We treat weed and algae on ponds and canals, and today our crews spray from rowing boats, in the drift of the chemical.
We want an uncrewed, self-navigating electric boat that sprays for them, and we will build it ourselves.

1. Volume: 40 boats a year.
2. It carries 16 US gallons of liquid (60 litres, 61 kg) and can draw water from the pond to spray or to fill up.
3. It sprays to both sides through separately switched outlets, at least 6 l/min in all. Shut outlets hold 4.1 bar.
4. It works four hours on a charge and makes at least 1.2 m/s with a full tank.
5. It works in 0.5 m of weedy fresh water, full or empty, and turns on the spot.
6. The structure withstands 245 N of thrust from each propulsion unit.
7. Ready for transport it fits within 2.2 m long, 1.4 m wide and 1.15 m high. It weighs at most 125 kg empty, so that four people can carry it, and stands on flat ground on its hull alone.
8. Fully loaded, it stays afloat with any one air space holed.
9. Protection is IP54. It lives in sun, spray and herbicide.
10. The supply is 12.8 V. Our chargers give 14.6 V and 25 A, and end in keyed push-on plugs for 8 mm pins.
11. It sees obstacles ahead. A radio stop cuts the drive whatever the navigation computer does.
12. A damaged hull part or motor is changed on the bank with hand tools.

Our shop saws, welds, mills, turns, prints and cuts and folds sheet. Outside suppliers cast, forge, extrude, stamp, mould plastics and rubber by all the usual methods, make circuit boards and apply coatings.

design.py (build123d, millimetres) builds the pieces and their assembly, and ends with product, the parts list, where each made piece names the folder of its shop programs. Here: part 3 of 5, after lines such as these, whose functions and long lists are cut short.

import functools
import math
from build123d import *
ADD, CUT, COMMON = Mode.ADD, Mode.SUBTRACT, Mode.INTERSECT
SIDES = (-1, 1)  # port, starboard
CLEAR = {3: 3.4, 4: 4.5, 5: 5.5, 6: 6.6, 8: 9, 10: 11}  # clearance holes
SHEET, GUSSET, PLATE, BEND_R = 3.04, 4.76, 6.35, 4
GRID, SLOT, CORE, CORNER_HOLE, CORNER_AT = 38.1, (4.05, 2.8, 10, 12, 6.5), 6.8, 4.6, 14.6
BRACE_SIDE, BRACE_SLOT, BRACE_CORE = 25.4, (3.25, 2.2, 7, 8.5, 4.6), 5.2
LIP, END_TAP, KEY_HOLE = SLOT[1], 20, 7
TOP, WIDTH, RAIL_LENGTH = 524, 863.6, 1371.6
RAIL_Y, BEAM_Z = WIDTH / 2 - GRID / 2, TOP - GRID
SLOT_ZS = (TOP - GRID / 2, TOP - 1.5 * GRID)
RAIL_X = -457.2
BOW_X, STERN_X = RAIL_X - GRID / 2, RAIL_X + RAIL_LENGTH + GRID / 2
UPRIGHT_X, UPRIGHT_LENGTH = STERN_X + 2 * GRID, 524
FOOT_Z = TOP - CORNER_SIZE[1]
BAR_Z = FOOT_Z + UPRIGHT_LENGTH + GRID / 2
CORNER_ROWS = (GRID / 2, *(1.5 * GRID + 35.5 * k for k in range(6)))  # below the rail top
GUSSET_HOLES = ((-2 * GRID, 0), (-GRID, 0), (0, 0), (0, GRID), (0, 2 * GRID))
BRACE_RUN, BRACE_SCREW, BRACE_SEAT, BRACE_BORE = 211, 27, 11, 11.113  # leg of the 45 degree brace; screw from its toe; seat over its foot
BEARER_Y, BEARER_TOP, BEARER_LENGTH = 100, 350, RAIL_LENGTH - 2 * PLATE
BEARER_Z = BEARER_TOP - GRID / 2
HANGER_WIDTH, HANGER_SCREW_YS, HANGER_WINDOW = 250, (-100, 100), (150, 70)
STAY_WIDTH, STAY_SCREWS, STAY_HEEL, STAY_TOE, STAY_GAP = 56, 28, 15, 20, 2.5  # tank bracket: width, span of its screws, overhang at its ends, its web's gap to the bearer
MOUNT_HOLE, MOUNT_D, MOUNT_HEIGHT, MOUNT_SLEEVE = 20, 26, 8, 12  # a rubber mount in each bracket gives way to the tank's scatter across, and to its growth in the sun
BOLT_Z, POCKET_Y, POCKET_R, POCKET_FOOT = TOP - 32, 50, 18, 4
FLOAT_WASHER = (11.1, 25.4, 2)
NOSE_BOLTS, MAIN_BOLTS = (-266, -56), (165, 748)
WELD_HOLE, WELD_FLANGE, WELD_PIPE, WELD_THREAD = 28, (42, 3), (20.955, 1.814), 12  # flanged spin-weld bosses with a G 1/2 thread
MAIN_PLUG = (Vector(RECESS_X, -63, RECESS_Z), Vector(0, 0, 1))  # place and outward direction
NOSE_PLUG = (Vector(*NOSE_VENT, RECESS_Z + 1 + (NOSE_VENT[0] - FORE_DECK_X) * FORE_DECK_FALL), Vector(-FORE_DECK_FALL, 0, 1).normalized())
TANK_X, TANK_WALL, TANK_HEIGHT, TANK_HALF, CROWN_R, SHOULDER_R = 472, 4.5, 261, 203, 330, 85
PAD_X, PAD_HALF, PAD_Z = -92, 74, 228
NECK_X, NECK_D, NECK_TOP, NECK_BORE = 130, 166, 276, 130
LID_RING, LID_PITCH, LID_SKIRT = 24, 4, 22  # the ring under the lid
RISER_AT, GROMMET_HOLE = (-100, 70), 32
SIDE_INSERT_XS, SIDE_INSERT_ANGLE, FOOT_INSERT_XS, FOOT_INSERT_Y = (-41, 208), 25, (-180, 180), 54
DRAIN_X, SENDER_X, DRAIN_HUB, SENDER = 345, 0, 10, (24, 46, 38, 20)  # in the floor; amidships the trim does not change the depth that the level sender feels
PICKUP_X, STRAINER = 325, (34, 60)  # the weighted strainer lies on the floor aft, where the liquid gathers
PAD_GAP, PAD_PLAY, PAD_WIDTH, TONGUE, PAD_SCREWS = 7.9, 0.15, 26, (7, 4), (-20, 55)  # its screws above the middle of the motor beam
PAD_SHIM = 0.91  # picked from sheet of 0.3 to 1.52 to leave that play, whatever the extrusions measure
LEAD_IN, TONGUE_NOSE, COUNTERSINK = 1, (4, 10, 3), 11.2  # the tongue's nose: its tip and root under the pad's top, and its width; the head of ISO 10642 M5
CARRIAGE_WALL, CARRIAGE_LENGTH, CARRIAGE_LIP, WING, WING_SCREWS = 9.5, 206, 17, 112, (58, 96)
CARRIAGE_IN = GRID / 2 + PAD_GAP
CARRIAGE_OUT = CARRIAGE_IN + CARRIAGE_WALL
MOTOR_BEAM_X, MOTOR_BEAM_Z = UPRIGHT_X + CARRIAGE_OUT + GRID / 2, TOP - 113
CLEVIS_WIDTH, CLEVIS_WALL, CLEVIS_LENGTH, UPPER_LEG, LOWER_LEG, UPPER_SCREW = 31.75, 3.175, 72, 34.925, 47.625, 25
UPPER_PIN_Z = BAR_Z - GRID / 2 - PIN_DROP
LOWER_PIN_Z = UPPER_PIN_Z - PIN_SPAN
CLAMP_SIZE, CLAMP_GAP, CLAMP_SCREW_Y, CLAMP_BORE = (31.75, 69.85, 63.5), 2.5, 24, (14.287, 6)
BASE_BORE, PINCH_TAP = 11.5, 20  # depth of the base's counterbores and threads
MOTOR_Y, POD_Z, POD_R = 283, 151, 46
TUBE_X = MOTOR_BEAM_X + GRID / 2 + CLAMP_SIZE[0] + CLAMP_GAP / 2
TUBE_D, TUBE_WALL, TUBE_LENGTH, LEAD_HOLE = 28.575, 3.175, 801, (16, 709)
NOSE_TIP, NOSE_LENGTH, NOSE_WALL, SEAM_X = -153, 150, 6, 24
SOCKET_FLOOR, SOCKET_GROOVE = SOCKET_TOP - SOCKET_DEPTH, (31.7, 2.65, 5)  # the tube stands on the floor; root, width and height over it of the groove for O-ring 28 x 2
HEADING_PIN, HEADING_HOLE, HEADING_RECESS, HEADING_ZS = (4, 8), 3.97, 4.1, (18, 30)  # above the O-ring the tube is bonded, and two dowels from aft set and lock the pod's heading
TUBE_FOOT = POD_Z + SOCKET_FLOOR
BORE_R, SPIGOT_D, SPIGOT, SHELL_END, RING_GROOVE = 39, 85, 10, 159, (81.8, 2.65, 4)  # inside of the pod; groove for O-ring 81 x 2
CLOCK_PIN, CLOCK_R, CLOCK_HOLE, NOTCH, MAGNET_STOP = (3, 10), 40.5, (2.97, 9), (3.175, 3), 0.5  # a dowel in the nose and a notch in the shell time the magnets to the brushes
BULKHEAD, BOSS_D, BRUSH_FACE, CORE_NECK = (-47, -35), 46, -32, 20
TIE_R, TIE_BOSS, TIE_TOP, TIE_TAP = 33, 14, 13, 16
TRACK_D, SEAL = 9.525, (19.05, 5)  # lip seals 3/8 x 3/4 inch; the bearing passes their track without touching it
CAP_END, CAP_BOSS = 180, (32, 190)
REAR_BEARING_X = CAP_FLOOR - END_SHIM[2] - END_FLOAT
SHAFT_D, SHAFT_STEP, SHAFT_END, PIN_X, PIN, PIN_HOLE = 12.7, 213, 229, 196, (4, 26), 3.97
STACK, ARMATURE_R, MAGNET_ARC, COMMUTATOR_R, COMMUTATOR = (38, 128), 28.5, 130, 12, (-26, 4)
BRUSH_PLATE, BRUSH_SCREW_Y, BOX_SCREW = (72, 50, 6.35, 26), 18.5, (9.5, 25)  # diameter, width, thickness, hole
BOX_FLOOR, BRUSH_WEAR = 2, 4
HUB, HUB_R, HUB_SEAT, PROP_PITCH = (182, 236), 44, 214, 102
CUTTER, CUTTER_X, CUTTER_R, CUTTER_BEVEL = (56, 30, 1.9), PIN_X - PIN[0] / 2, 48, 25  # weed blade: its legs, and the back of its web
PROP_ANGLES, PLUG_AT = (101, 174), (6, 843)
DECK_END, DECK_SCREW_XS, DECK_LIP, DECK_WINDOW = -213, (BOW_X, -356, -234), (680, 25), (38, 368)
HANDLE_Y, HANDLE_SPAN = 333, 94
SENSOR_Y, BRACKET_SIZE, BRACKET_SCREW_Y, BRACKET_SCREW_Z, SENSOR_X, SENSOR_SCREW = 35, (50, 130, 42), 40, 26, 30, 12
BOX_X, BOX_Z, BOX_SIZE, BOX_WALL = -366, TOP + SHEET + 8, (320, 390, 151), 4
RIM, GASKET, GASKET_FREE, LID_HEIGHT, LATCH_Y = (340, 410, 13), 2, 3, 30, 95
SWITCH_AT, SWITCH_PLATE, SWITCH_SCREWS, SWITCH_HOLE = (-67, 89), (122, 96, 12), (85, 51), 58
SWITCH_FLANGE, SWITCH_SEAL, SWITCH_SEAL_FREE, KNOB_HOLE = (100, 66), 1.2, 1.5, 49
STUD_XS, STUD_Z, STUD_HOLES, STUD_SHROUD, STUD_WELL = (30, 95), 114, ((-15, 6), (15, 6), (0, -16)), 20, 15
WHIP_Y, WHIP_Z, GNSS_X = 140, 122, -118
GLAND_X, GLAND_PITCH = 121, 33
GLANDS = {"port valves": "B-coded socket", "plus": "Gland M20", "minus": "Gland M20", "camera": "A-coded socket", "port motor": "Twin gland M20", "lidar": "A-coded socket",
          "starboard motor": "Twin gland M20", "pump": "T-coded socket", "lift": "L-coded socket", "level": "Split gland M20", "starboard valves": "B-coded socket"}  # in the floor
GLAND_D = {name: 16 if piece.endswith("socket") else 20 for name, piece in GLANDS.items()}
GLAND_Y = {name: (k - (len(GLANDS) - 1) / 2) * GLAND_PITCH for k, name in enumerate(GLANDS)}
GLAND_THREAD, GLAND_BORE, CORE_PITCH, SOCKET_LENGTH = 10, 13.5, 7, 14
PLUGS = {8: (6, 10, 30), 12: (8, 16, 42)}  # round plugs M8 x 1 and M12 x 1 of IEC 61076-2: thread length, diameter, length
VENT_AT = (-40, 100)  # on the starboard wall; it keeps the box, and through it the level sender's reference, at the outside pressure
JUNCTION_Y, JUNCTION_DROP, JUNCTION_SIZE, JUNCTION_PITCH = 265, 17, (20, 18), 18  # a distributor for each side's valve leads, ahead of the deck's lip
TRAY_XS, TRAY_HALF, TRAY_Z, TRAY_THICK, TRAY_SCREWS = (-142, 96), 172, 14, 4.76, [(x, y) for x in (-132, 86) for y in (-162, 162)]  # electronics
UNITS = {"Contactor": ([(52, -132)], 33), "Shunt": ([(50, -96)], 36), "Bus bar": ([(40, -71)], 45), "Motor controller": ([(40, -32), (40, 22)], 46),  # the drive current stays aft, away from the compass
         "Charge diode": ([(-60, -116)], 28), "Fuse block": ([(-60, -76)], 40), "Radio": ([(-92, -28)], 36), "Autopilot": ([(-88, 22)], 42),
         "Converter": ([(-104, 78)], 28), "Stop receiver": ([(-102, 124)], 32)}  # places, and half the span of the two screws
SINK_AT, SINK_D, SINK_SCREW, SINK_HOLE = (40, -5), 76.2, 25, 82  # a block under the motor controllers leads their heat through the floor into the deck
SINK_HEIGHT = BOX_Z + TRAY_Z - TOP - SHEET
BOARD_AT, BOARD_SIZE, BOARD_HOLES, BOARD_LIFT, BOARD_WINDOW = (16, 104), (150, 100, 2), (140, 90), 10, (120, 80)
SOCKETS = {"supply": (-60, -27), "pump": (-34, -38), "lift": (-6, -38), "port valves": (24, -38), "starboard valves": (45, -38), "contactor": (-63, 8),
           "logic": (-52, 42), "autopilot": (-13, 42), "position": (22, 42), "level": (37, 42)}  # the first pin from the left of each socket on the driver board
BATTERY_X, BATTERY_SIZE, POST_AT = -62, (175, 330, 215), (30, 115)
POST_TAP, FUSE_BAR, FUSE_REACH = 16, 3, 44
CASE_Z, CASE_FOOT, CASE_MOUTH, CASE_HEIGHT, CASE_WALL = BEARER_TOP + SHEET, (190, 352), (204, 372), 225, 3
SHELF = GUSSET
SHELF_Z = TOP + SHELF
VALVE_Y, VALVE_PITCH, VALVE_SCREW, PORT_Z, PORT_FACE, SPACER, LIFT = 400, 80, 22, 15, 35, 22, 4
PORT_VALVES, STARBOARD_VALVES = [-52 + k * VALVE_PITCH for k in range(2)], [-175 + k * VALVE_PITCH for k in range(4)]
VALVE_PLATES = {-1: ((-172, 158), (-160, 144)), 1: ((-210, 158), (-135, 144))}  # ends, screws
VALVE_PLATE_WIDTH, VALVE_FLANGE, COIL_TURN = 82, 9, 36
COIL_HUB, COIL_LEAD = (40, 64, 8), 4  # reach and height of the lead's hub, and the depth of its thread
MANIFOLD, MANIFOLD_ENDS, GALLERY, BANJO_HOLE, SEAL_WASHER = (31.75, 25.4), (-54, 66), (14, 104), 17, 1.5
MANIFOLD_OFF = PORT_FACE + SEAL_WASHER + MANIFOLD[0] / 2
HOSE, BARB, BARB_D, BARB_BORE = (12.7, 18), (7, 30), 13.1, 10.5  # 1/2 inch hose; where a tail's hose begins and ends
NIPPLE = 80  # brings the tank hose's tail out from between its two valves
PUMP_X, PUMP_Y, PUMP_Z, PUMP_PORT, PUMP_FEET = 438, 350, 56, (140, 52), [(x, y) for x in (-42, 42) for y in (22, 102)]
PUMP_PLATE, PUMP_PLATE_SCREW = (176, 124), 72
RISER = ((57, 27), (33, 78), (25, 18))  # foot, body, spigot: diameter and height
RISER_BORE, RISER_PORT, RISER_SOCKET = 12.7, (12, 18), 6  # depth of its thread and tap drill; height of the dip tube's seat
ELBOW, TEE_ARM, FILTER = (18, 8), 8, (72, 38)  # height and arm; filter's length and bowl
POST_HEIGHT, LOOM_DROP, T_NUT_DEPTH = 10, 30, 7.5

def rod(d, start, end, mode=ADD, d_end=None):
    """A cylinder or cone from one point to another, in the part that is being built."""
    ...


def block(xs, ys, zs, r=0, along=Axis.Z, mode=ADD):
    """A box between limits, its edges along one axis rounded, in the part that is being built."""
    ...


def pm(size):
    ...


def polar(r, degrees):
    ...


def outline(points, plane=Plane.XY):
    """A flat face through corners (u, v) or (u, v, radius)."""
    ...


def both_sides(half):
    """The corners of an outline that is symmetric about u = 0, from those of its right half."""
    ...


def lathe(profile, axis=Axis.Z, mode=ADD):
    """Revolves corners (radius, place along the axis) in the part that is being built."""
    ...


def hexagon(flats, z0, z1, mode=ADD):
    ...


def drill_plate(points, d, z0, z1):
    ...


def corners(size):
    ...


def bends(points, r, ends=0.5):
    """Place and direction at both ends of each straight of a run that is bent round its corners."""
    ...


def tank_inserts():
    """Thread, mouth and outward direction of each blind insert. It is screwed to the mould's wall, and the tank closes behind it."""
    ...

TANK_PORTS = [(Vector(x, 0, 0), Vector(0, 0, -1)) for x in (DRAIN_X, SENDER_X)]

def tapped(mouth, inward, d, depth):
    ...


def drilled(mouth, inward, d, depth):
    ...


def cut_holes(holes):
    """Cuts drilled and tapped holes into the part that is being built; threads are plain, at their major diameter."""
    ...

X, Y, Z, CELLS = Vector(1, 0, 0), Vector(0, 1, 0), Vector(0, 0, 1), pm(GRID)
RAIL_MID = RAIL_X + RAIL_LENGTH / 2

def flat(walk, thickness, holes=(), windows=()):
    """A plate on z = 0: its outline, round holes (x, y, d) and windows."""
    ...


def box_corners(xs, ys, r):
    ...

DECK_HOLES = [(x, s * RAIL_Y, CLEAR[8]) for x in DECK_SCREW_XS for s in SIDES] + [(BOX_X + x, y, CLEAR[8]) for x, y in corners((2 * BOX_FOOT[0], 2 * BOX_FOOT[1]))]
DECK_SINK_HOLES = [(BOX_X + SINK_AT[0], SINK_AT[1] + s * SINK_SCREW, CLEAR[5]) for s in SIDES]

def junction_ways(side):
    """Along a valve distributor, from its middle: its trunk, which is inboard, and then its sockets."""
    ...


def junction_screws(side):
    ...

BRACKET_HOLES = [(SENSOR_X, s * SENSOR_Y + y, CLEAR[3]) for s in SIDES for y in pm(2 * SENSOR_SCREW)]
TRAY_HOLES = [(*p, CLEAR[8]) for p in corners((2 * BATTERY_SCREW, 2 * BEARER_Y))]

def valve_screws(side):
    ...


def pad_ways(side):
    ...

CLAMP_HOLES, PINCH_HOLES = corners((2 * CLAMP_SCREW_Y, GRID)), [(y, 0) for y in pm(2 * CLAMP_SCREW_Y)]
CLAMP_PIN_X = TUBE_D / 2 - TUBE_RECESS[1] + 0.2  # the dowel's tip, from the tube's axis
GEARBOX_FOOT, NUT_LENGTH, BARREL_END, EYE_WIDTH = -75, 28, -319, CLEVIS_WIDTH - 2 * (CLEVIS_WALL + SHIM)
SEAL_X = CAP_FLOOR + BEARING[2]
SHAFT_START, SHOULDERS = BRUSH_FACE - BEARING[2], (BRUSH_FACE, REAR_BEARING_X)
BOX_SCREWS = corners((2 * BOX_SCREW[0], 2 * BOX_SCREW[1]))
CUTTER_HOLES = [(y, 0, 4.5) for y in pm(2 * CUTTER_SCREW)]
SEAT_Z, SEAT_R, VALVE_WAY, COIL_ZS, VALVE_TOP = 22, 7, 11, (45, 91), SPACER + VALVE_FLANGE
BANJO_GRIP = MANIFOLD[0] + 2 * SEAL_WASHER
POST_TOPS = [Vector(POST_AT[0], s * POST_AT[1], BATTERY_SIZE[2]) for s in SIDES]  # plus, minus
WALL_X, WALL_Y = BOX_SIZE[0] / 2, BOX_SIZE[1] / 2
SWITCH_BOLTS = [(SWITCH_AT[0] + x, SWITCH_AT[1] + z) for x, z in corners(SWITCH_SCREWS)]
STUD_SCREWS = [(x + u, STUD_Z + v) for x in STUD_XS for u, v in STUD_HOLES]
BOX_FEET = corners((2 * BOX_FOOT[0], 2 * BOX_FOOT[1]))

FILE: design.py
def make_junction(side):
    """A socket M8 for each coil, and the moulded-on trunk lead, all facing down; its back is x = 0"""
    (deep, high), (trunk, *ways) = JUNCTION_SIZE, junction_ways(side)
    with BuildPart() as part:
        block((-deep, 0), [y + s * 7 for s, y in zip(SIDES, junction_screws(side))], pm(high), 3, Axis.X)
        rod(11, (-deep / 2, trunk, 0), (-deep / 2, trunk, -high))
        cut_holes([drilled((-deep / 2, y, -high / 2), Z, 8, PLUGS[8][0] + 1) for y in ways] + [tapped((0, y, 0), -X, 4, 10) for y in junction_screws(side)])
    return part.part


def make_vent():
    """Air passes its membrane, and water doesn't"""
    with BuildPart() as part:
        lathe([(0, -GLAND_THREAD), (6, -GLAND_THREAD), (6, 0), (8, 0), (8, 8, 2), (0, 8)])
        hexagon(17, 0, 3)
        drill_plate([(0, 0)], 7, -GLAND_THREAD, 3)
        drill_plate([(0, 0)], 7, 3.3, 6.5)
        cut_holes([drilled((0, 0, 5), (*polar(1, 90 * k), 0), 2, 9) for k in range(4)])
    return part.part

UNIT_SCREWS = [(x + s * half, y) for places, half in UNITS.values() for x, y in places for s in SIDES]
BOARD_POSTS = [(BOARD_AT[0] + x, BOARD_AT[1] + y) for x, y in corners(BOARD_HOLES)]
SINK_TAPS = [tapped((*polar(SINK_SCREW, 90 * k), SINK_HEIGHT), -Z, 5, SINK_HEIGHT) for k in range(4)]
SINK_COUNTERSINKS = [{**drilled((SINK_AT[0] + s * SINK_SCREW, SINK_AT[1], TRAY_THICK), -Z, CLEAR[5], TRAY_THICK), "countersink": COUNTERSINK} for s in SIDES]


def make_electronics_plate():
    """Spreads the heat of the motor controllers"""
    small = [(*p, 4) for p in UNIT_SCREWS] + [(*p, 4.2) for p in BOARD_POSTS]
    window = box_corners(*[[middle + v for v in pm(size)] for middle, size in zip(BOARD_AT, BOARD_WINDOW)], 10)
    with BuildPart() as part:
        add(flat(box_corners(TRAY_XS, pm(2 * TRAY_HALF), 8), TRAY_THICK, [(*p, CLEAR[5]) for p in TRAY_SCREWS] + small, [window]))
        cut_holes(SINK_COUNTERSINKS)
    return part.part


def make_heat_block():
    """Both faces take thermal paste"""
    r = SINK_D / 2
    with BuildPart() as part:
        lathe([(0, 0), (r - LEAD_IN, 0), (r, LEAD_IN), (r, SINK_HEIGHT - LEAD_IN), (r - LEAD_IN, SINK_HEIGHT), (0, SINK_HEIGHT)])
        cut_holes(SINK_TAPS)
    return part.part


def make_block_grommet():
    """Seals the heat block in the box's floor"""
    r, hole = SINK_D / 2 - 0.4, SINK_HOLE / 2
    with BuildPart() as part:
        lathe([(r, -2), (hole + 1.2, -2), (hole + 1.2, 0), (hole, 0), (hole, BOX_WALL), (hole + 4, BOX_WALL), (hole + 4, BOX_WALL + 2), (r, BOX_WALL + 2)])
    return part.part


def make_driver_board():
    return flat(box_corners(pm(BOARD_SIZE[0]), pm(BOARD_SIZE[1]), 3), BOARD_SIZE[2], [(*p, 3.2) for p in corners(BOARD_HOLES)])


def unit(name, size, posts=(), post_d=8, fins=0):
    """A bought module on a foot with two ears, with its terminal posts"""
    half = UNITS[name][1]
    with BuildPart() as part:
        block(pm(2 * half + 12), pm(16), (0, 3), 5)
        block(pm(size[0]), pm(size[1]), (0, size[2]), min(size[:2]) / (2.1 if name == "Contactor" else 8))
        for k in range(fins):
            block([(k - (fins - 1) / 2) * 7 + x for x in pm(3)], pm(size[1]), (size[2] - 8, size[2]), mode=CUT)
        for x, y in posts:
            rod(post_d, (x, y, size[2]), (x, y, size[2] + POST_HEIGHT))
        drill_plate([(s * half, 0) for s in SIDES], CLEAR[4], 0, 3)
    return part.part


def make_sensor(lenses):
    """Hangs under the bracket and looks along +X"""
    with BuildPart() as part:
        block((8, 46), pm(44), (-34, 0), 5, Axis.X)
        for y, d in lenses:
            rod(d, (46, y, -17), (54, y, -17))
        drill_plate([(SENSOR_X, y) for y in pm(2 * SENSOR_SCREW)], 3, -7, 0)
    return part.part


def make_loom_clip():
    """Its foot sits in a slot that runs along Y, above the face z = 0."""
    with BuildPart() as part:
        block(pm(18), pm(10), (LIP, LIP + 2.5))
        block(pm(7.8), pm(10), (0, LIP))
        block(pm(22), pm(10), (-3, 0))
        rod(32, (0, -2.5, -LOOM_DROP), (0, 2.5, -LOOM_DROP))
        block(pm(6), pm(5), (14 - LOOM_DROP, 0))
        rod(28, (0, -2.5, -LOOM_DROP), (0, 2.5, -LOOM_DROP), CUT)
    return part.part


# ---------------------------------------------------------------- standard parts

HEADS = {"ISO4762": {3: (5.5, 3), 4: (7, 4), 5: (8.5, 5), 6: (10, 6), 8: (13, 8)}, "ISO7380": {3: (5.7, 1.65), 4: (7.6, 2.2), 5: (9.5, 2.75), 6: (10.5, 3.3), 8: (14, 4.4)}}
KEYS = {"ISO4762": {3: 2.5, 4: 3, 5: 4, 6: 5, 8: 6}, "ISO7380": {3: 2, 4: 2.5, 5: 3, 6: 4, 8: 5}}


def screw(standard, d, length):
    with BuildPart() as part:
        shank = [(0, -length), (0.425 * d, -length), (d / 2, 0.075 * d - length), (d / 2, 0)]
        if standard == "ISO4017":
            lathe([*shank, (0, 0)])
            hexagon(16, 0, 6.4)
        else:
            across, high = HEADS[standard][d]
            r = across / 2
            head = [(r, 0.9 * high), (0.9 * r, high)] if standard == "ISO4762" else [(r, 0.15 * high), (0.8 * r, 0.75 * high, 0.6 * r), (0.4 * r, high)]
            lathe([*shank, (r, 0), *head, (0, high)])
            hexagon(KEYS[standard][d], 0.4 * high, high, CUT)
    return part.part


def countersunk_screw(d=5, length=20):
    with BuildPart() as part:
        lathe([(0, -length), (0.425 * d, -length), (d / 2, 0.075 * d - length), (d / 2, (d - COUNTERSINK) / 2), (COUNTERSINK / 2, 0), (0, 0)])
        hexagon(3, -1.9, 0, CUT)
    return part.part


def tapping_screw():
    with BuildPart() as part:
        lathe([(0, -13), (0.4, -13), (2.1, -9.6), (2.1, 0), (4, 0), (4, 2), (2.6, 3.5), (0, 3.5)])
        block(pm(4.4), pm(1), (1.5, 4), mode=CUT)
        block(pm(1), pm(4.4), (1.5, 4), mode=CUT)
    return part.part


def nut(d, flats, high, collar=0):
    with BuildPart() as part:
        hexagon(flats, 0, high)
        if collar:
            rod(0.94 * flats, (0, 0, high), (0, 0, high + collar), d_end=0.8 * flats)
        rod(d, (0, 0, 0), (0, 0, high + collar), CUT)
    return part.part


def dowel_pin(d, length):
    with BuildPart() as part:
        rod(d, (0, 0, 0), (0, 0, length))
        chamfer(part.edges().filter_by(GeomType.CIRCLE), d / 10)
    return part.part


def t_nut(d):
    """Lies along X under the lips of a 15 series slot. Its sprung ball bears on the slot's floor and keeps it in place; it can also be rolled in from the front."""
    floor, ball = GRID / 2 - LIP - SLOT[4], 2.5
    with BuildPart() as part:
        extrude(outline(both_sides([(6.75, 0), (6.75, -3), (4.6, -T_NUT_DEPTH)]), Plane.YZ), 11, both=True)
        with Locations((7.5, 0, ball - floor)):
            Sphere(ball)
        rod(d, (0, 0, 0), (0, 0, -T_NUT_DEPTH), CUT)
    return part.part


# ---------------------------------------------------------------- where each copy stands, and the order in which it goes in

# Screws in metal threads take medium thread locker, unless they have a lock nut. Pipe fittings are made up with thread sealant, which also keeps their setting.

PLACES, JOINS = {}, []


def at(point, z=Z, x=None):
    return Location(Plane(point, x_dir=x, z_dir=z))


def place(piece, *spots):
    """Books copies of a piece, and gives their names."""
    booked = PLACES.setdefault(piece, [])
    booked += spots
    return [f"{piece}-{k + 1}" for k in range(len(booked) - len(spots), len(booked))]


def put(names, way=None, travel=40):
    return [{"put": names, **({"from": [round(v, 4) for v in way], "travel": travel} if way else {})}]


def laid(names, how):
    return [{"put": [name], "in_place": how} for name in names]


def aside(name, steps, way, travel):
    return [{"group": name, "steps": steps}, *put([f"@{name}"], way, travel)]


def drive(piece, points, way, travel=30, x=None):
    """Copies that go in along their own axis, such as screws, nuts and washers."""
    return put(place(piece, *[at(p, way, x) for p in points]), way, travel)


def names(steps):
    return [name for step in steps for name in (names(step["steps"]) if "group" in step else step["put"]) if name[0] != "@"]


def join(how, ones, others):
    JOINS.extend([a, b, how] for a, b in zip(ones, others * len(ones) if len(others) == 1 else others))


def slot_nuts(points, out, along, length, d=8):
    """Slides T-nuts in from the end of a profile, to points on its face."""
    return put(place(f"T-nut M{d}", *[at(Vector(p) - out * LIP, out, along) for p in points]), along, length)


def slot_screws(piece, points, out, grip, travel=30):
    return drive(piece, [Vector(p) + out * grip for p in points], out, travel)


def end_fasteners(points, out):
    """Button screws in a profile's end; their heads slide into the slot of the next."""
    return slot_screws("Screw M8x20", points, out, LIP)


STERN_FACE = STERN_X - GRID / 2
hanger_points = {x: [(x, y, z) for y in HANGER_SCREW_YS for z in SLOT_ZS] for x in (RAIL_X, STERN_FACE)}
handle_points = [(RAIL_X - GRID, s * HANDLE_Y + y, SLOT_ZS[0]) for s in SIDES for y in pm(HANDLE_SPAN)]
bracket_points = [(RAIL_X - GRID, s * BRACKET_SCREW_Y, SLOT_ZS[1]) for s in SIDES]
deck_points = [(x, y, TOP) for x, y, _ in DECK_HOLES[:-4]]
foot_points = [(BOX_X + x, y, TOP) for x, y in BOX_FEET]
gusset_points = [(STERN_X + x, s * (RAIL_Y - y), TOP) for s in SIDES for x, y in GUSSET_HOLES]
shelf_points = {s: [(x, s * RAIL_Y, TOP) for x in VALVE_PLATES[s][1]] for s in SIDES}
pump_points = [(PUMP_X + s * PUMP_PLATE_SCREW, RAIL_Y, TOP) for s in SIDES]
tray_points = [(BATTERY_X + x, y, BEARER_TOP) for x, y, _ in TRAY_HOLES]
stay_points = {(x, s): [(TANK_X + x + along, s * BEARER_Y, BEARER_TOP - GRID) for along in pm(STAY_SCREWS)] for x in FOOT_INSERT_XS for s in SIDES}
corner_points = {(s, x): [(x, s * WIDTH / 2, TOP - row) for row in CORNER_ROWS] for s in SIDES for x in (STERN_X, UPRIGHT_X)}
UPRIGHT_FACE = UPRIGHT_X - GRID / 2
brace_feet = {s: (UPRIGHT_FACE - BRACE_RUN + BRACE_SCREW, s * RAIL_Y, TOP) for s in SIDES}
brace_heads = {s: (UPRIGHT_FACE, s * RAIL_Y, TOP + BRACE_RUN - BRACE_SCREW) for s in SIDES}
NAME = {-1: "port", 1: "starboard"}
LOOM_CLIP_YS, LOOM_Z = (320, -200), BAR_Z - GRID / 2 - LOOM_DROP
LOOM_CLIP_XS, LOOM_Y = (-120, 100, 350, 600), BEARER_Y + GRID / 2 + LOOM_DROP  # along the starboard bearer


def frame_steps():
    on_top = deck_points + foot_points + gusset_points
    steps = put(place("Bow beam", Pos(BOW_X, 0, BEAM_Z)))
    steps += slot_nuts(hanger_points[RAIL_X], X, Y, WIDTH) + slot_nuts(handle_points + bracket_points, -X, Y, WIDTH) + slot_nuts([p for p in on_top if abs(p[0] - BOW_X) < 1], Z, Y, WIDTH)
    steps += put(place("Hanger plate", at((RAIL_X, 0, TOP), X, Y)), X) + slot_screws("Screw M8x16", hanger_points[RAIL_X], X, PLATE)
    steps += put(place("Bearer", *[Pos(RAIL_MID, s * BEARER_Y, BEARER_Z) for s in SIDES]), X) + drive("Screw M8x25", [(RAIL_X, s * BEARER_Y, BEARER_Z) for s in SIDES], -X)
    clips = place("Loom clip", *[at((x, BEARER_Y + GRID / 2, BEARER_Z), -Y, Z) for x in LOOM_CLIP_XS])
    join("clamp", clips, ["Bearer-2"])
    steps += slot_nuts(tray_points, Z, X, RAIL_LENGTH) + slot_nuts(sum(stay_points.values(), []), -Z, X, RAIL_LENGTH) + put(clips, X, RAIL_LENGTH)
    stern = put(place("Stern beam", Pos(STERN_X, 0, BEAM_Z))) + slot_nuts(hanger_points[STERN_FACE], -X, Y, WIDTH) + slot_nuts([p for p in on_top if abs(p[0] - STERN_X) < 1], Z, Y, WIDTH)
    stern += put(place("Hanger plate", at((STERN_FACE - PLATE, 0, TOP), X, Y)), -X) + slot_screws("Screw M8x16", hanger_points[STERN_FACE], -X, PLATE)
    steps += aside("stern beam", stern, X, 60) + drive("Screw M8x25", [(STERN_FACE, s * BEARER_Y, BEARER_Z) for s in SIDES], X)
    for s in SIDES:
        in_rail = [p for p in on_top + shelf_points[s] + pump_points if RAIL_X < p[0] < STERN_FACE and abs(p[1] - s * RAIL_Y) < 1]
        rail = put(place("Side rail", Pos(RAIL_MID, s * RAIL_Y, BEAM_Z))) + slot_nuts([p for p in in_rail if p[0] < brace_feet[s][0]], Z, X, RAIL_LENGTH)
        rail += slot_nuts([brace_feet[s]], Z, X, 200, 6) + slot_nuts([p for p in in_rail if p[0] > brace_feet[s][0]], Z, X, 100)
        for x, out in ((RAIL_X, -X), (STERN_FACE, X)):
            rail += end_fasteners([(x, s * RAIL_Y, z) for z in SLOT_ZS], out)
        steps += aside(f"{NAME[s]} rail", rail, Y * s, 60)
    steps += put(place("Gusset", *[Pos(STERN_X, s * RAIL_Y, TOP) * Rot(0, 0, 45 + 45 * s) for s in SIDES]), Z) + slot_screws("Screw M8x16", gusset_points, Z, GUSSET)
    for s in SIDES:
        points = corner_points[s, STERN_X]
        steps += put(place("Corner plate", at((STERN_X + GRID, s * WIDTH / 2 + PLATE * (s > 0), TOP), -Y, X)), Y * s) + slot_screws("Black screw M8x16", points[:2], Y * s, PLATE)
        post = put(place("Drop post", Pos(STERN_X, s * RAIL_Y, (FOOT_Z + TOP - 2 * GRID) / 2))) + slot_nuts(points[2:], Y * s, -Z, 200)
        steps += aside(f"{NAME[s]} drop post", post, -Z, 200) + slot_screws("Black screw M8x16", points[2:], Y * s, PLATE)
    return steps


def clevis_pin(middle, along, open_side):
    """Shims beside an actuator's eye, then the screw and its nut."""
    shims = place("Shim", *[at(middle + along * (s * EYE_WIDTH / 2), along * s) for s in SIDES])
    return put(shims, open_side, 60) + drive("Cap screw M6x40", [middle - along * (CLEVIS_WIDTH / 2)], -along, 50) + drive("Lock nut M6", [middle + along * (CLEVIS_WIDTH / 2)], along)


def gantry_steps():
    under = BAR_Z - GRID / 2
    clevis_points = [(UPRIGHT_X, s * UPPER_SCREW, under) for s in SIDES]
    bar = place("Top bar", Pos(UPRIGHT_X, 0, BAR_Z))
    knees = {s: [Vector(UPRIGHT_X + GRID / 2, s * (RAIL_Y + u), BAR_Z - v) for u, v in GUSSET_HOLES] for s in SIDES}  # three screws in the bar, two in the upright
    gantry = put(bar) + slot_nuts(clevis_points, -Z, Y, WIDTH) + slot_nuts(knees[-1][:3] + knees[1][:3], X, Y, WIDTH)
    for y in LOOM_CLIP_YS:
        clip = place("Loom clip", Pos(UPRIGHT_X, y, under))
        join("clamp", clip, bar)
        gantry += put(clip, Y * math.copysign(1, y), 300)
    gantry += put(place("Upper clevis", at((UPRIGHT_X, 0, under), -Z, Y)), -Z) + slot_screws("Screw M8x12", clevis_points, -Z, CLEVIS_WALL)
    for s in SIDES:
        upright = put(place("Upright", Pos(UPRIGHT_X, s * RAIL_Y, FOOT_Z + UPRIGHT_LENGTH / 2))) + slot_nuts(corner_points[s, UPRIGHT_X], Y * s, -Z, 300)
        upright += slot_nuts([brace_heads[s]], -X, Z, 120, 6) + slot_nuts(knees[s][3:], X, Z, 120) + end_fasteners([(UPRIGHT_X, s * RAIL_Y, under)], Z)
        gantry += aside(f"{NAME[s]} upright", upright, Y * s, 60)
        gantry += put(place("Gusset", at(knees[s][2], X, Z if s > 0 else -Y)), X) + slot_screws("Black screw M8x16", knees[s], X, GUSSET)
    steps = aside("gantry", gantry, X, 80)
    slope, back = (X + Z).normalized(), (Z - X).normalized()
    for s in SIDES:
        steps += slot_screws("Black screw M8x16", corner_points[s, UPRIGHT_X], Y * s, PLATE)
        steps += put(place("Brace", at(Vector(UPRIGHT_FACE - BRACE_RUN / 2, s * RAIL_Y, TOP + BRACE_RUN / 2) - back * (BRACE_SIDE / 2), back, slope)), back)
        steps += slot_screws("Cap screw M6x20", [brace_feet[s]], Z, BRACE_SEAT, 50) + slot_screws("Cap screw M6x20", [brace_heads[s]], -X, BRACE_SEAT, 50)
    hang = Pos(UPRIGHT_X, 0, UPPER_PIN_Z)
    steps += put([name for part in ("gearbox", "motor", "barrel", "screw", "rod") for name in place(f"Actuator {part}", hang)], -Z, 60)
    return steps + clevis_pin(Vector(UPRIGHT_X, 0, UPPER_PIN_Z), X, -Y)


BEAM_FRONT, BEAM_BACK = MOTOR_BEAM_X - GRID / 2, MOTOR_BEAM_X + GRID / 2
clamp_points = {s: [(BEAM_BACK, s * MOTOR_Y + y, MOTOR_BEAM_Z + z) for y, z in CLAMP_HOLES] for s in SIDES}


def transom_steps():
    wing_points = {s: [(BEAM_FRONT, s * (RAIL_Y - v), MOTOR_BEAM_Z + z) for v in WING_SCREWS for z in CELLS] for s in SIDES}
    clevis_points = [(BEAM_FRONT, 0, MOTOR_BEAM_Z + z) for z in CELLS]
    beam = put(place("Motor beam", Pos(MOTOR_BEAM_X, 0, MOTOR_BEAM_Z)))
    beam += slot_nuts(wing_points[-1] + wing_points[1] + clevis_points, -X, Y, WIDTH) + slot_nuts(clamp_points[-1] + clamp_points[1], X, Y, WIDTH)
    beam += put(place("Lower clevis", at((BEAM_FRONT, 0, MOTOR_BEAM_Z), -X, Z)), -X) + slot_screws("Screw M8x12", clevis_points, -X, CLEVIS_WALL)
    for s in SIDES:
        centre = Vector(UPRIGHT_X, s * RAIL_Y, MOTOR_BEAM_Z)
        slide = put(place(f"{NAME[s].capitalize()} carriage", Pos(centre)))
        for way in pad_ways(s):
            for piece, under in (("Pad shim", 0), ("Slide pad", PAD_SHIM)):
                slide += put(place(piece, at(centre + way * (CARRIAGE_IN - under), -way, Z)), Z, CARRIAGE_LENGTH + 10)
            slide += drive("Countersunk screw M5x20", [centre + way * CARRIAGE_OUT + Z * z for z in PAD_SCREWS], way)
        beam += aside(f"{NAME[s]} carriage", slide, -X, 40) + slot_screws("Screw M8x20", wing_points[s], -X, CARRIAGE_WALL)
    return aside("transom", beam, -Z, 330) + clevis_pin(Vector(UPRIGHT_X, 0, LOWER_PIN_Z), Y, -X)


PLUG_OFF = Vector(PLUG_AT[0], -TUBE_D / 2 - 5.5, PLUG_AT[1] - POD_Z)
BRUSH_X = BRUSH_FACE + BRUSH_PLATE[2]
ROTORS = {}


def pod_steps(s):
    origin, name = Vector(TUBE_X, s * MOTOR_Y, POD_Z), NAME[s]
    pod, rotor = Pos(origin), Pos(origin) * Rot(PROP_ANGLES[s > 0], 0, 0)
    along = lambda x, y=0, z=0: origin + Vector(x, y, z)
    nose, shell, cap, shaft = place("Pod nose", pod), place("Pod shell", pod), place("Rear cap", pod), place("Propeller shaft", rotor)
    outer, inner = (place(ring_name, at(along(SHAFT_START), X), at(along(REAR_BEARING_X), X)) for ring_name in ("Bearing outer ring", "Bearing inner ring"))
    dowel = place("Dowel 3x10", at(along(SEAM_X - SPIGOT + NOTCH[1] - 0.3, CLOCK_R), -X))
    join("press", outer[:1] + dowel, nose)
    join("press", inner[1:], shaft)

    gear = put(place("Brush plate", at(along(BRUSH_FACE), X, Y)))
    for up in SIDES:
        seat = at(along(BRUSH_X), X, Y * up)
        gear += put(place("Brush box", seat) + place("Brush", seat) + place("Brush spring", at(along(BRUSH_X + BOX_FLOOR + 5, 0, up * 26), Z * up)), X)
    gear += drive("Cap screw M3x8", [along(BRUSH_X + BOX_FLOOR, y, z) for y, z in BOX_SCREWS], X)
    tube, keys = place("Motor tube", Pos(origin.X, origin.Y, TUBE_FOOT)), place("Dowel 4x8", *[at(along(CLAMP_PIN_X, 0, SOCKET_FLOOR + z), X) for z in HEADING_ZS])
    join("glue", tube, nose)  # epoxy; the dowels go in before it sets
    join("press", keys, nose)
    steps = put(nose) + put(dowel, X) + put(outer[:1] + inner[:1], X, 90) + drive("Tube O-ring", [along(0, 0, SOCKET_FLOOR + SOCKET_GROOVE[2] + SOCKET_GROOVE[1] / 2)], Z, 40) + put(tube, Z, 50) + put(keys, X)
    steps += aside(f"{name} brush gear", gear, X, 90) + drive("Cap screw M4x12", [along(BRUSH_X, k * BRUSH_SCREW_Y) for k in SIDES], X, 90)

    wound = place("Armature", rotor) + place("Commutator", rotor) + place("Winding head", rotor * Pos(STACK[1], 0, 0), rotor * Pos(STACK[0], 0, 0) * Rot(0, 0, 180))
    steps += aside(f"{name} armature", put(shaft + wound) + put(outer[1:] + inner[1:], X, 80), X, 100)

    magnets = place("Magnet", pod, pod * Rot(180, 0, 0))
    join("glue", magnets, shell)
    groove_x = RING_GROOVE[2] + RING_GROOVE[1] / 2 - SPIGOT
    field = put(shell) + put(magnets, X, 150) + drive("O-ring", [along(SEAM_X + groove_x)], -X, 15) + drive("O-ring", [along(SHELL_END - groove_x)], X, 15)
    steps += aside(f"{name} field", field, X, 240)

    seals = place("Lip seal", *[at(along(SEAL_X + 0.4 + k * SEAL[1]), X) for k in (1, 0)])
    join("press", seals, cap)
    steps += aside(f"{name} rear cap", put(cap) + put(seals[:1], -X) + put(seals[1:], -X) + drive("End shim", [along(SEAL_X)], -X), X, 90)
    ties = [along(CAP_END, k * TIE_R) for k in SIDES]
    steps += drive("Sealing washer M6", ties, X) + drive("Through-bolt", [p + X for p in ties], X, 200)

    pin = place("Drive pin", rotor * at((PIN_X, -PIN[1] / 2, 0), Y))
    join("press", pin, shaft)
    propeller, washer, lock = place("Propeller", rotor), place("Washer M8", rotor * at((HUB_SEAT, 0, 0), X)), place("Lock nut M8", rotor * at((HUB_SEAT + 1.6, 0, 0), X))
    across = Y.rotate(Axis.X, PROP_ANGLES[s > 0])
    fitted = put(propeller) + put(place("Weed blade", rotor), -X) + drive("Tapping screw", [along(CUTTER_X - CUTTER[2]) + across * y for y, _, _ in CUTTER_HOLES], -X)
    steps += put(pin, across) + aside(f"{name} propeller", fitted, X, 110) + put(washer, X) + put(lock, X)
    ROTORS[s] = shaft + wound + inner + pin + names(fitted) + washer + lock

    hood, plugs = place("Tube cap", Pos(origin.X, origin.Y, TUBE_FOOT + TUBE_LENGTH)), place("Motor plug", Pos(origin + PLUG_OFF)) + place("Motor socket", Pos(origin + PLUG_OFF))
    tie = place("Cable tie", Pos(origin.X, origin.Y, PLUG_AT[1] + 6))
    grommet = place("Lead grommet", Pos(origin.X, origin.Y, TUBE_FOOT + LEAD_HOLE[1]))
    join("press", hood + grommet, tube)
    join("tie", tube + plugs[:1], tie)
    steps += put(grommet, -Y) + put(hood, Z, 90) + put(plugs, -Y) + laid(tie, "tied")

    grip = Vector(TUBE_X, origin.Y, MOTOR_BEAM_Z)
    base, dowel = place("Clamp base", at(grip - X * (CLAMP_GAP / 2), Z, -X)), place("Dowel 6x16", at(grip - X * CLAMP_PIN_X, -X))
    join("press", dowel, base)
    seat = aside(f"{name} clamp base", put(base) + put(dowel, X), X, 40) + slot_screws("Cap screw M8x30", clamp_points[s], X, CLAMP_SIZE[0] - BASE_BORE, 45)
    pinch = put(place("Clamp half", Pos(grip + X * (CLAMP_GAP / 2))), X) + drive("Cap screw M8x45", [grip + Vector(CLAMP_GAP / 2 + CLAMP_SIZE[0] - CLAMP_BORE[1], y, z) for y, z in PINCH_HOLES], X, 60)
    return seat + aside(f"{name} motor", steps, X, 120) + pinch


def float_steps(s):
    steps, y = [], s * RAIL_Y
    for piece, (mouth, out) in (("Nose float", NOSE_PLUG), ("Main float", MAIN_PLUG)):
        hull, boss = place(piece, Pos(0, y, 0)), place("Float boss", at(mouth + Y * y, out))
        join("weld", boss, hull)  # spin-welded
        section = put(hull) + put(boss, out, 100) + drive("Float plug", [mouth + Y * y + out * WELD_FLANGE[1]], out, 100)
        steps += aside(f"{NAME[s]} {piece.lower()}", section, -Z, 100)
    faces = {k: [Vector(x, y + k * POCKET_Y, BOLT_Z) for x in NOSE_BOLTS + MAIN_BOLTS] for k in SIDES}
    steps += put(place("Flange sleeve", *[at(p, Y * -s) for p in faces[s]]), Y * s, 130)
    steps += drive("Washer M10", faces[s], Y * s) + drive("Bolt M10x120", [p + Y * (FLOAT_WASHER[2] * s) for p in faces[s]], Y * s, 130)  # tightened to 30 N m, 15 kN
    return steps + drive("Washer M10", faces[-s], Y * -s) + drive("Lock nut M10", [p - Y * (FLOAT_WASHER[2] * s) for p in faces[-s]], Y * -s)


TANK_AT = Vector(TANK_X, 0, BEARER_TOP)
RISER_FOOT = TANK_AT + Vector(*RISER_AT, PAD_Z + 2)
RISER_WAY = Vector(*polar(1, 115))
STRAINER_AT = TANK_AT + Vector(PICKUP_X - STRAINER[1] / 2, 0, TANK_WALL + STRAINER[0] / 2)
DIP_RUN = [RISER_FOOT + Z * RISER_SOCKET, RISER_FOOT - Z * 170, STRAINER_AT - X * 130, STRAINER_AT - X * BARB[0]]


def tank_steps():
    tank = place("Tank", Pos(TANK_AT))
    inserts = [name for d, mouth, out in tank_inserts() for name in place(f"Blind insert M{d}", at(TANK_AT + mouth, out))]
    steps = put(inserts) + put(tank, Z)  # the inserts stand in the mould, and the tank is moulded round them
    for (mouth, out), fitting in zip(TANK_PORTS, ("Drain plug", "Level sender")):
        boss = place("Drain boss", at(TANK_AT + mouth, out))
        join("weld", boss, tank)  # spin-welded
        steps += put(boss, out) + drive(fitting, [TANK_AT + mouth + out * DRAIN_HUB], out, x=Y)
    neck = TANK_AT + Vector(NECK_X, 0, NECK_TOP)
    collar, grommet, riser = place("Lid ring", Pos(neck)), place("Tank grommet", Pos(RISER_FOOT - Z * 2)), place("Riser", Pos(RISER_FOOT))
    dip, strainer = place("Dip tube", Pos()), place("Tank strainer", Pos(STRAINER_AT))
    join("weld", collar, tank)  # spin-welded
    join("press", grommet + riser + strainer, tank + grommet + dip)
    join("glue", riser, dip)
    steps += put(collar, Z) + put(grommet, Z) + aside("pickup", put(riser) + drive("Hose elbow", [RISER_FOOT + Z * RISER[1][1]], Z, x=RISER_WAY), Z, 60) + laid(dip, "threaded")
    steps += [{"put": strainer, "path": [[25, 0, 0], [0, 0, 90], [NECK_X - PICKUP_X - 10, 0, 0], [0, 0, 260]]}] + drive("Tank lid", [neck + Z * LID_RING], Z)
    steps = aside("tank", steps, Z, 400)
    for k, ((x, s), screws) in enumerate(stay_points.items(), 1):
        seat = TANK_AT + Vector(x, s * FOOT_INSERT_Y, -MOUNT_HEIGHT)
        bracket, mount, sleeve = place("Tank bracket", at((seat.X, s * BEARER_Y, BEARER_TOP - GRID - SHEET), Z, Y * -s)), place("Rubber mount", Pos(seat)), place("Mount sleeve", Pos(seat))
        join("press", mount + sleeve, bracket + mount)
        steps += aside(f"tank bracket {k}", put(bracket) + put(mount, -Z) + put(sleeve, -Z), -Z, 60)
        steps += drive("Wide washer M8", [seat], -Z) + drive("Screw M8x20", [seat - Z * 2], -Z, 60) + slot_screws("Screw M8x12", screws, -Z, SHEET)
    return steps


CASE_AT = Vector(BATTERY_X, 0, CASE_Z)


def battery_steps():
    tray, lid, strap = place("Battery tray", Pos(BATTERY_X, 0, BEARER_TOP)), place("Battery lid", Pos(CASE_AT)), place("Battery strap", Pos(CASE_AT))
    join("tie", tray + lid, strap)  # buckled
    steps = put(tray, Z, 200) + slot_screws("Screw M8x12", tray_points, Z, SHEET) + put(place("Battery box", Pos(CASE_AT)), Z, 200)
    plus, minus = (CASE_AT + Z * CASE_WALL + top for top in POST_TOPS)
    steps += put(place("Battery", Pos(CASE_AT + Z * CASE_WALL)), Z, 240) + put(place("Fuse holder", Pos(plus)), Z) + drive("Screw M8x16", [plus + Z * FUSE_BAR], Z) + drive("Screw M8x12", [minus], Z)
    return steps + [{"put": lid, "path": [[0, 0, 40], [20, 0, 0], [0, 0, 200]]}] + laid(strap, "tied")


# Liquid: the tank or the lake valve feeds the pump; the pump feeds three outlets, or fills the tank through the same hose that empties it
VALVES = {"port fore outlet": (PORT_VALVES[0], -1, 180), "port aft outlet": (PORT_VALVES[1], -1, 180), "starboard outlet": (STARBOARD_VALVES[0], 1, 0),
          "tank fill": (STARBOARD_VALVES[1], 1, 0), "tank suction": (STARBOARD_VALVES[2], 1, 180), "lake suction": (STARBOARD_VALVES[3], 1, 180)}  # x, side, turn
FLOW_Z, INBOARD = SHELF_Z + PORT_Z, VALVE_Y - MANIFOLD_OFF
MANIFOLDS = {  # middle, toward its valves, toward its end port, the fitting in its end, toward the valves, and away from them
    "port": (Vector(sum(PORT_VALVES) / 2, -INBOARD, FLOW_Z), -Y, X, "Hose elbow", "Port plug", "Port plug"),
    "pressure": (Vector(sum(STARBOARD_VALVES[:2]) / 2, INBOARD, FLOW_Z), Y, -X, "Port plug", "Port plug", "Hose tail"),
    "tank": (Vector(sum(STARBOARD_VALVES[1:3]) / 2, VALVE_Y + MANIFOLD_OFF, FLOW_Z), -Y, X, "Port plug", "Extension nipple", "Port plug"),
    "suction": (Vector(sum(STARBOARD_VALVES[2:]) / 2, INBOARD, FLOW_Z), Y, X, "Port plug", "Port plug", "Hose elbow")}
ELBOW_WAYS = {"port": Y, "suction": Vector(*polar(1, 35)).rotate(Axis.X, -90)}

HUB_WAYS = {s: Vector(*polar(-1, s * COIL_TURN)) for s in SIDES}
PUMP_AT = Vector(PUMP_X, PUMP_Y, SHELF_Z)
PUMP_OUT, PUMP_IN = (PUMP_AT + Vector(s * PUMP_PORT[1], PUMP_PORT[0], PUMP_Z) for s in SIDES)
LAKE_PORT, TEE_AT, INTAKE_AT = Vector(STARBOARD_VALVES[3], VALVE_Y + PORT_FACE, FLOW_Z), Vector(88, 240, FLOW_Z), Vector(150, 172, 110)  # the intake hangs between the floats
TAILS = {  # root and direction of each hose tail
    "port": (MANIFOLDS["port"][0] + X * (MANIFOLD_ENDS[1] + ELBOW[0]) + Y * ELBOW[1], Y), "pressure": (MANIFOLDS["pressure"][0] - Y * (MANIFOLD[0] / 2), -Y),
    "tank": (MANIFOLDS["tank"][0] - Y * (MANIFOLD[0] / 2 + NIPPLE), -Y), "suction": (MANIFOLDS["suction"][0] - Y * (MANIFOLD[0] / 2 + ELBOW[0]) + ELBOW_WAYS["suction"] * ELBOW[1], ELBOW_WAYS["suction"]),
    "pump": (PUMP_OUT, -X), "filter": (PUMP_IN + X * (FILTER[0] + ELBOW[0]) - Y * ELBOW[1], -Y), "riser": (RISER_FOOT + Z * (RISER[1][1] + ELBOW[0]) + RISER_WAY * ELBOW[1], RISER_WAY),
    "lake": (LAKE_PORT + Y * ELBOW[0] + X * ELBOW[1], X), "intake": (INTAKE_AT, Z), "tee in": (TEE_AT + Y * TEE_ARM, Y), "tee across": (TEE_AT - Y * TEE_ARM, -Y), "tee ahead": (TEE_AT - X * TEE_ARM, -X)}
HOSES = {  # from, straight length there, corners on the way, straight length at the end, to, bend radius
    "Pressure hose": ("pump", 55, [(250, 480, 612), (125, 390, 580)], 75, "tee in", 220),
    "Starboard hose": ("tee ahead", 55, [], INBOARD - MANIFOLD[0] / 2 - TEE_AT.Y, "pressure", 55),
    "Cross hose": ("tee across", 60, [(88, -190, 538)], 60, "port", 200),
    "Tank hose": ("tank", 80, [(-50, 258, 435), (250, 250, 465)], 85, "riser", 55),
    "Suction hose": ("suction", 85, [(PUMP_IN.X + FILTER[0] + ELBOW[0], 320, 490)], 110, "filter", 55),
    "Intake hose": ("lake", INTAKE_AT.X - LAKE_PORT.X - ELBOW[1], [(INTAKE_AT.X, 225, FLOW_Z), (INTAKE_AT.X, 225, 390)], 190, "intake", 55)}
FITTINGS = {}


def hose_run(name):
    start, first, between, last, end, bend = HOSES[name]
    (a, u), (b, v) = TAILS[start], TAILS[end]
    return [a + u * BARB[0], *([a + u * first] if between else []), *between, b + v * last, b + v * BARB[0]], bend


def coil_hub(x, side):
    return Vector(x, side * VALVE_Y, SHELF_Z + COIL_HUB[1]) + HUB_WAYS[side] * COIL_HUB[0]


def spray_steps():
    steps = []
    for s in SIDES:
        steps += put(place(f"{NAME[s].capitalize()} valve plate", Pos(0, 0, TOP)), Z) + slot_screws("Screw M8x16", shelf_points[s], Z, SHELF)
    feet = [Vector(x, y, SHELF_Z) for s in SIDES for x, y in valve_screws(s)]
    steps += drive("Valve spacer", feet, Z)
    for name, (x, s, turn) in VALVES.items():
        spot = Pos(x, s * VALVE_Y, SHELF_Z)
        valve = place("Valve body", spot * Rot(0, 0, turn)) + place("Valve plunger", spot) + place("Valve spring", spot * Pos(0, 0, 47))
        if name == "lake suction":  # its elbow is screwed in on the bench, where the tail can swing round
            elbow = drive("Hose elbow", [LAKE_PORT], Y, x=X)
            FITTINGS["lake"] = names(elbow)
            steps += aside("lake valve", put(valve) + elbow, Z, 40)
        else:
            steps += put(valve, Z)
    steps += drive("Cap screw M4x35", [p + Z * VALVE_TOP for p in feet], Z, 45)
    for name, (x, s, _) in VALVES.items():
        coil = put(place("Valve coil", Pos(x, s * VALVE_Y, SHELF_Z) * Rot(0, 0, s * COIL_TURN)))
        steps += aside(f"{name} coil", coil + drive("Coil gland", [coil_hub(x, s)], HUB_WAYS[s], x=Z), Z, 60)
    steps += drive("Valve cap", [(x, s * VALVE_Y, SHELF_Z + COIL_ZS[1]) for x, s, _ in VALVES.values()], Z)
    for name, (middle, toward, end, *fittings) in MANIFOLDS.items():
        body = put(place("Manifold", at(middle, Z, end)))
        for piece, point, out in zip(fittings, (end * MANIFOLD_ENDS[1], toward * (MANIFOLD[0] / 2), toward * (-MANIFOLD[0] / 2)), (end, toward, -toward)):
            body += drive(piece, [middle + point], out, x=ELBOW_WAYS[name] if piece == "Hose elbow" else None)
            if piece == "Extension nipple":
                body += drive("Hose tail", [middle + point + out * NIPPLE], out)
            if piece != "Port plug":
                FITTINGS[name] = body[-1]["put"]
        ports = [middle + X * x + toward * (MANIFOLD[0] / 2 + SEAL_WASHER) for x in pm(VALVE_PITCH)]
        steps += drive("Banjo washer", ports, -toward) + aside(f"{name} manifold", body, -toward, 50 + NIPPLE * (name == "tank"))
        steps += drive("Banjo washer", [p - toward * (BANJO_GRIP - SEAL_WASHER) for p in ports], -toward) + drive("Banjo bolt", [p - toward * BANJO_GRIP for p in ports], -toward, 50)
    for x, s, _ in list(VALVES.values())[:3]:
        steps += drive("Outlet nozzle", [(x, s * (VALVE_Y + PORT_FACE), FLOW_Z)], Y * s)

    pump = put(place("Pump plate", Pos(PUMP_X, PUMP_Y, TOP))) + put([name for part in ("motor", "rotor", "head") for name in place(f"Pump {part}", Pos(PUMP_AT))], Z)
    pump += drive("Screw M5x30", [PUMP_AT + Vector(x, y, 16) for x, y in PUMP_FEET], Z) + drive("Lock nut M5", [PUMP_AT + Vector(x, y, -SHELF) for x, y in PUMP_FEET], -Z)
    pump += put(place("Filter body", Pos(PUMP_IN)) + place("Filter bowl", Pos(PUMP_IN)), X)
    pump += drive("Hose tail", [PUMP_OUT], -X) + drive("Hose elbow", [PUMP_IN + X * FILTER[0]], X, x=-Y)
    FITTINGS.update({"pump": pump[-2]["put"], "filter": pump[-1]["put"]})
    return steps + aside("pump", pump, Z, 60) + slot_screws("Screw M8x16", pump_points, Z, SHELF)


def clip_place(name):
    """A hose clip's screw faces up, or inboard on the hanging intake, so that a straight driver reaches it; beside the suction manifold it lies on the far side."""
    root, way = TAILS[name]
    axis = -way if name == "suction" else way
    return at(root + way * (sum(BARB) / 2), axis, (-Y if name == "intake" else Z).cross(axis))


def hose_steps():
    tee, intake = place("Hose tee", Pos(TEE_AT)), place("Foot valve", Pos(INTAKE_AT))
    FITTINGS.update({"tee in": tee, "tee across": tee, "tee ahead": tee, "intake": intake, "riser": [f"Hose elbow-{len(PLACES['Hose elbow'])}"]})
    steps = []
    for name, (start, *_, end, _) in HOSES.items():
        hose = place(name, Pos())
        clamps = place("Hose clamp", *[clip_place(k) for k in (start, end)])
        join("press", FITTINGS[start] + FITTINGS[end], hose)
        join("clamp", clamps, hose)
        steps += laid(hose, "threaded")  # bent by hand and pushed onto its tails
        steps += [{"put": [clamp], "along": hose[0]} for clamp in clamps] + {"tee in": put(tee, -Y), "intake": put(intake, -Z)}.get(end, [])
    return steps


def bow_steps():
    steps = put(place("Bow handle", *[at((RAIL_X - GRID, s * HANDLE_Y, SLOT_ZS[0]), -X, Y) for s in SIDES]), -X) + slot_screws("Screw M8x20", handle_points, -X, 10, 70)
    shelf = at((RAIL_X - GRID, 0, SLOT_ZS[1] - BRACKET_SCREW_Z), Z, -X)
    eyes = put(place("Sensor bracket", shelf)) + put(place("Camera", shelf * Pos(0, SENSOR_Y, 0)) + place("Lidar", shelf * Pos(0, -SENSOR_Y, 0)), -Z)
    eyes += drive("Screw M3x8", [(shelf * Pos(x, y, SHEET)).position for x, y, _ in BRACKET_HOLES], Z)
    return steps + aside("sensors", eyes, -X, 40) + slot_screws("Screw M8x12", bracket_points, -X, SHEET)


def inside(x, y, z):
    """A point of the control box."""
    return Vector(BOX_X + x, y, BOX_Z + z)


SWITCH_Y = BOX_WALL + SWITCH_SEAL - WALL_Y
JUNCTIONS = {s: Vector(DECK_END - SHEET, s * JUNCTION_Y, TOP + SHEET - JUNCTION_DROP) for s in SIDES}
UNIT_Z, BOARD_Z, LID_Z = TRAY_Z + TRAY_THICK, TRAY_Z + BOARD_LIFT, BOX_SIZE[2] + GASKET
UNIT_SHAPES = {"Contactor": ((48, 48, 50), [(-12, 0), (12, 0)]), "Shunt": ((60, 20, 14), [(-20, 0), (20, 0)]), "Bus bar": ((76, 22, 14), [(x, 0) for x in (-27, -9, 9, 27)]),
               "Motor controller": ((78, 50, 26), corners((56, 26)), 7, 5), "Charge diode": ((42, 26, 16), [(-12, 0), (12, 0)], 6), "Fuse block": ((66, 44, 20), [(x, y) for x in (-22, 0, 22) for y in pm(26)], 6),
               "Radio": ((58, 36, 14), [(x, 0) for x in (-18, 0, 18)], 6), "Autopilot": ((70, 44, 20), [(x, 0) for x in (-24, -8, 8, 24)]),
               "Converter": ((42, 26, 16), [(-12, 0), (12, 0)], 6), "Stop receiver": ((50, 36, 18), [(x, 0) for x in (-16, 0, 16)], 6)}


def control_box_steps():
    box = place("Control box", Pos(inside(0, 0, 0)))
    grommet = place("Block grommet", Pos(inside(*SINK_AT, 0)))
    join("press", grommet, box)
    steps = put(box) + put(grommet, Z, 160)
    for name, piece in GLANDS.items():
        steps += drive(piece, [inside(GLAND_X, GLAND_Y[name], 0)], -Z, x=X) + drive(f"Gland nut M{GLAND_D[name]}", [inside(GLAND_X, GLAND_Y[name], BOX_WALL)], Z, x=X)
    steps += drive("Vent", [inside(VENT_AT[0], WALL_Y, VENT_AT[1])], Y) + drive("Gland nut M12", [inside(VENT_AT[0], WALL_Y - BOX_WALL, VENT_AT[1])], -Y)
    plate, posts = place("Electronics plate", Pos(inside(0, 0, TRAY_Z))), place("Standoff", *[Pos(inside(*p, TRAY_Z)) for p in BOARD_POSTS])
    join("press", posts, plate)  # self-clinching
    panel = put(plate) + put(posts, -Z) + put(place("Heat block", Pos(inside(*SINK_AT, TRAY_Z - SINK_HEIGHT))), -Z)
    panel += drive("Countersunk screw M5x20", [inside(*hole["at"]) + Z * TRAY_Z for hole in SINK_COUNTERSINKS], Z)
    panel += put([name for piece, (spots, _) in UNITS.items() for name in place(piece, *[Pos(inside(*p, UNIT_Z)) for p in spots])], Z)
    panel += drive("Cap screw M4x8", [inside(*p, UNIT_Z + 3) for p in UNIT_SCREWS], Z) + put(place("Driver board", Pos(inside(*BOARD_AT, BOARD_Z))), Z)
    panel += drive("Screw M3x8", [inside(*p, BOARD_Z + BOARD_SIZE[2]) for p in BOARD_POSTS], Z)
    steps += aside("electronics", panel, Z, 160) + drive("Screw M5x12", [inside(*p, UNIT_Z) for p in TRAY_SCREWS], Z)

    switch = at(inside(SWITCH_AT[0], SWITCH_Y, SWITCH_AT[1]), -Y, X)
    steps += put(place("Switch gasket", switch), Y, 20) + put(place("Switch body", switch) + place("Switch knob", switch), Y, 32) + drive("Switch plate", [inside(SWITCH_AT[0], -WALL_Y, SWITCH_AT[1])], -Y, x=X)
    steps += drive("Screw M5x16", [inside(x, -WALL_Y - SHEET, z) for x, z in SWITCH_BOLTS], -Y)
    for x, colour in zip(STUD_XS, ("Red", "Black")):
        spot = at(inside(x, -WALL_Y, STUD_Z), -Y, X)
        steps += put(place(f"{colour} insulator", spot) + place(f"{colour} stud", spot), -Y)
    steps += drive("Screw M4x16", [inside(x, -WALL_Y - 4, z) for x, z in STUD_SCREWS], -Y)
    steps += [{"put": place("Lock nut M4", *[at(inside(x, BOX_WALL - WALL_Y, z), Y) for x, z in STUD_SCREWS]), "path": [[0, 30, 0], [0, 0, 80]]}]
    steps += put(place("Whip antenna", *[Pos(inside(WALL_X, s * WHIP_Y, WHIP_Z)) for s in SIDES]), X) + drive("Antenna nut", [inside(WALL_X - BOX_WALL, s * WHIP_Y, WHIP_Z) for s in SIDES], -X)

    gasket, lid = place("Lid gasket", Pos(inside(0, 0, BOX_SIZE[2]))), place("Box lid", Pos(inside(0, 0, LID_Z)))
    join("glue", gasket, lid)
    cover = put(lid) + put(gasket, -Z) + drive("GNSS antenna", [inside(GNSS_X, 0, LID_Z + LID_HEIGHT)], Z) + drive("Gland nut M12", [inside(GNSS_X, 0, LID_Z + LID_HEIGHT - BOX_WALL)], -Z)
    steps += aside("box lid", cover, Z, 60)
    for s in SIDES:
        latches = place("Latch", *[at(inside(s * RIM[0] / 2, k * LATCH_Y, BOX_SIZE[2]), Z, X * s) for k in SIDES])
        join("clamp", latches, box)
        join("clamp", latches, lid)
        steps += put(latches, X * s)
    grip = BOX_Z - TOP
    deck = put(place("Deck", Pos(0, 0, TOP))) + aside("control box", steps, Z, 60) + slot_screws("Screw M8x25", foot_points[2:], Z, grip) + drive("Lock nut M8", foot_points[2:], -Z)
    deck += drive("Screw M5x16", [(x, y, TOP) for x, y, _ in DECK_SINK_HOLES], -Z)
    for s in SIDES:
        deck += put(place(f"{NAME[s].capitalize()} distributor", Pos(JUNCTIONS[s])), -Z) + drive("Screw M4x10", [JUNCTIONS[s] + Vector(SHEET, y, 0) for y in junction_screws(s)], X)
    return aside("deck", deck, Z, 60) + slot_screws("Screw M8x12", deck_points, Z, SHEET) + slot_screws("Screw M8x20", foot_points[:2], Z, grip)


def junction_mouths(side):
    return [JUNCTIONS[side] + Vector(-JUNCTION_SIZE[0] / 2, y, -JUNCTION_SIZE[1] / 2) for y in junction_ways(side)]


def plug_steps():
    """The harness is laid with its plugs on, and plugged in from under the deck."""
    steps = drive("Coil plug", [mouth for s in SIDES for mouth in junction_mouths(s)[1:]], -Z)
    for name, piece in GLANDS.items():
        if GLAND_D[name] == 16:
            steps += drive(piece.replace("socket", "plug"), [inside(GLAND_X, GLAND_Y[name], -SOCKET_LENGTH)], -Z)
    return steps


ORDER = frame_steps() + gantry_steps()
TRANSOM, PODS = transom_steps(), pod_steps(-1) + pod_steps(1)
ORDER += TRANSOM + float_steps(-1) + float_steps(1) + bow_steps() + control_box_steps() + spray_steps() + battery_steps() + tank_steps() + hose_steps() + PODS + plug_steps()


# ---------------------------------------------------------------- wiring


def cable(d, colour, points, body="frame"):
    return {"d": d, "finish": f"{colour} rubber", "through": [[body, [round(v, 2) for v in p], [round(v, 3) for v in way]] for p, way in bends(points, 3.3 * d)]}


def post(piece, k, copy=0):
    """The top of a module's terminal."""
    (x, y), ((_, _, high), posts, *_) = UNITS[piece][0][copy], UNIT_SHAPES[piece]
    return inside(x + posts[k][0], y + posts[k][1], UNIT_Z + high + POST_HEIGHT)


def socket(name):
    return inside(BOARD_AT[0] + SOCKETS[name][0], BOARD_AT[1] + SOCKETS[name][1], BOARD_Z + BOARD_SIZE[2])


def above(point, z):
    return Vector(point.X, point.Y, BOX_Z + z)


def arch(d, colour, a, b, z):
    return cable(d, colour, [a, above(a, z), above(b, z), b])


def through_gland(name, terminal, z, depth):
    """From a terminal over to its gland, and down under the deck."""
    gland = inside(GLAND_X, GLAND_Y[name], 0)
    return [terminal, above(terminal, z), above(gland, z), (gland.X, gland.Y, depth)]


def to_socket(d, name, terminal, z):
    """From a terminal over to the back of its panel socket."""
    return arch(d, "black", terminal, inside(GLAND_X, GLAND_Y[name], GLAND_THREAD), z)


def from_plug(name, depth):
    """Down from the plug in a panel socket."""
    end = inside(GLAND_X, GLAND_Y[name], -SOCKET_LENGTH - PLUGS[12][2])
    return [end, (end.X, end.Y, depth)]
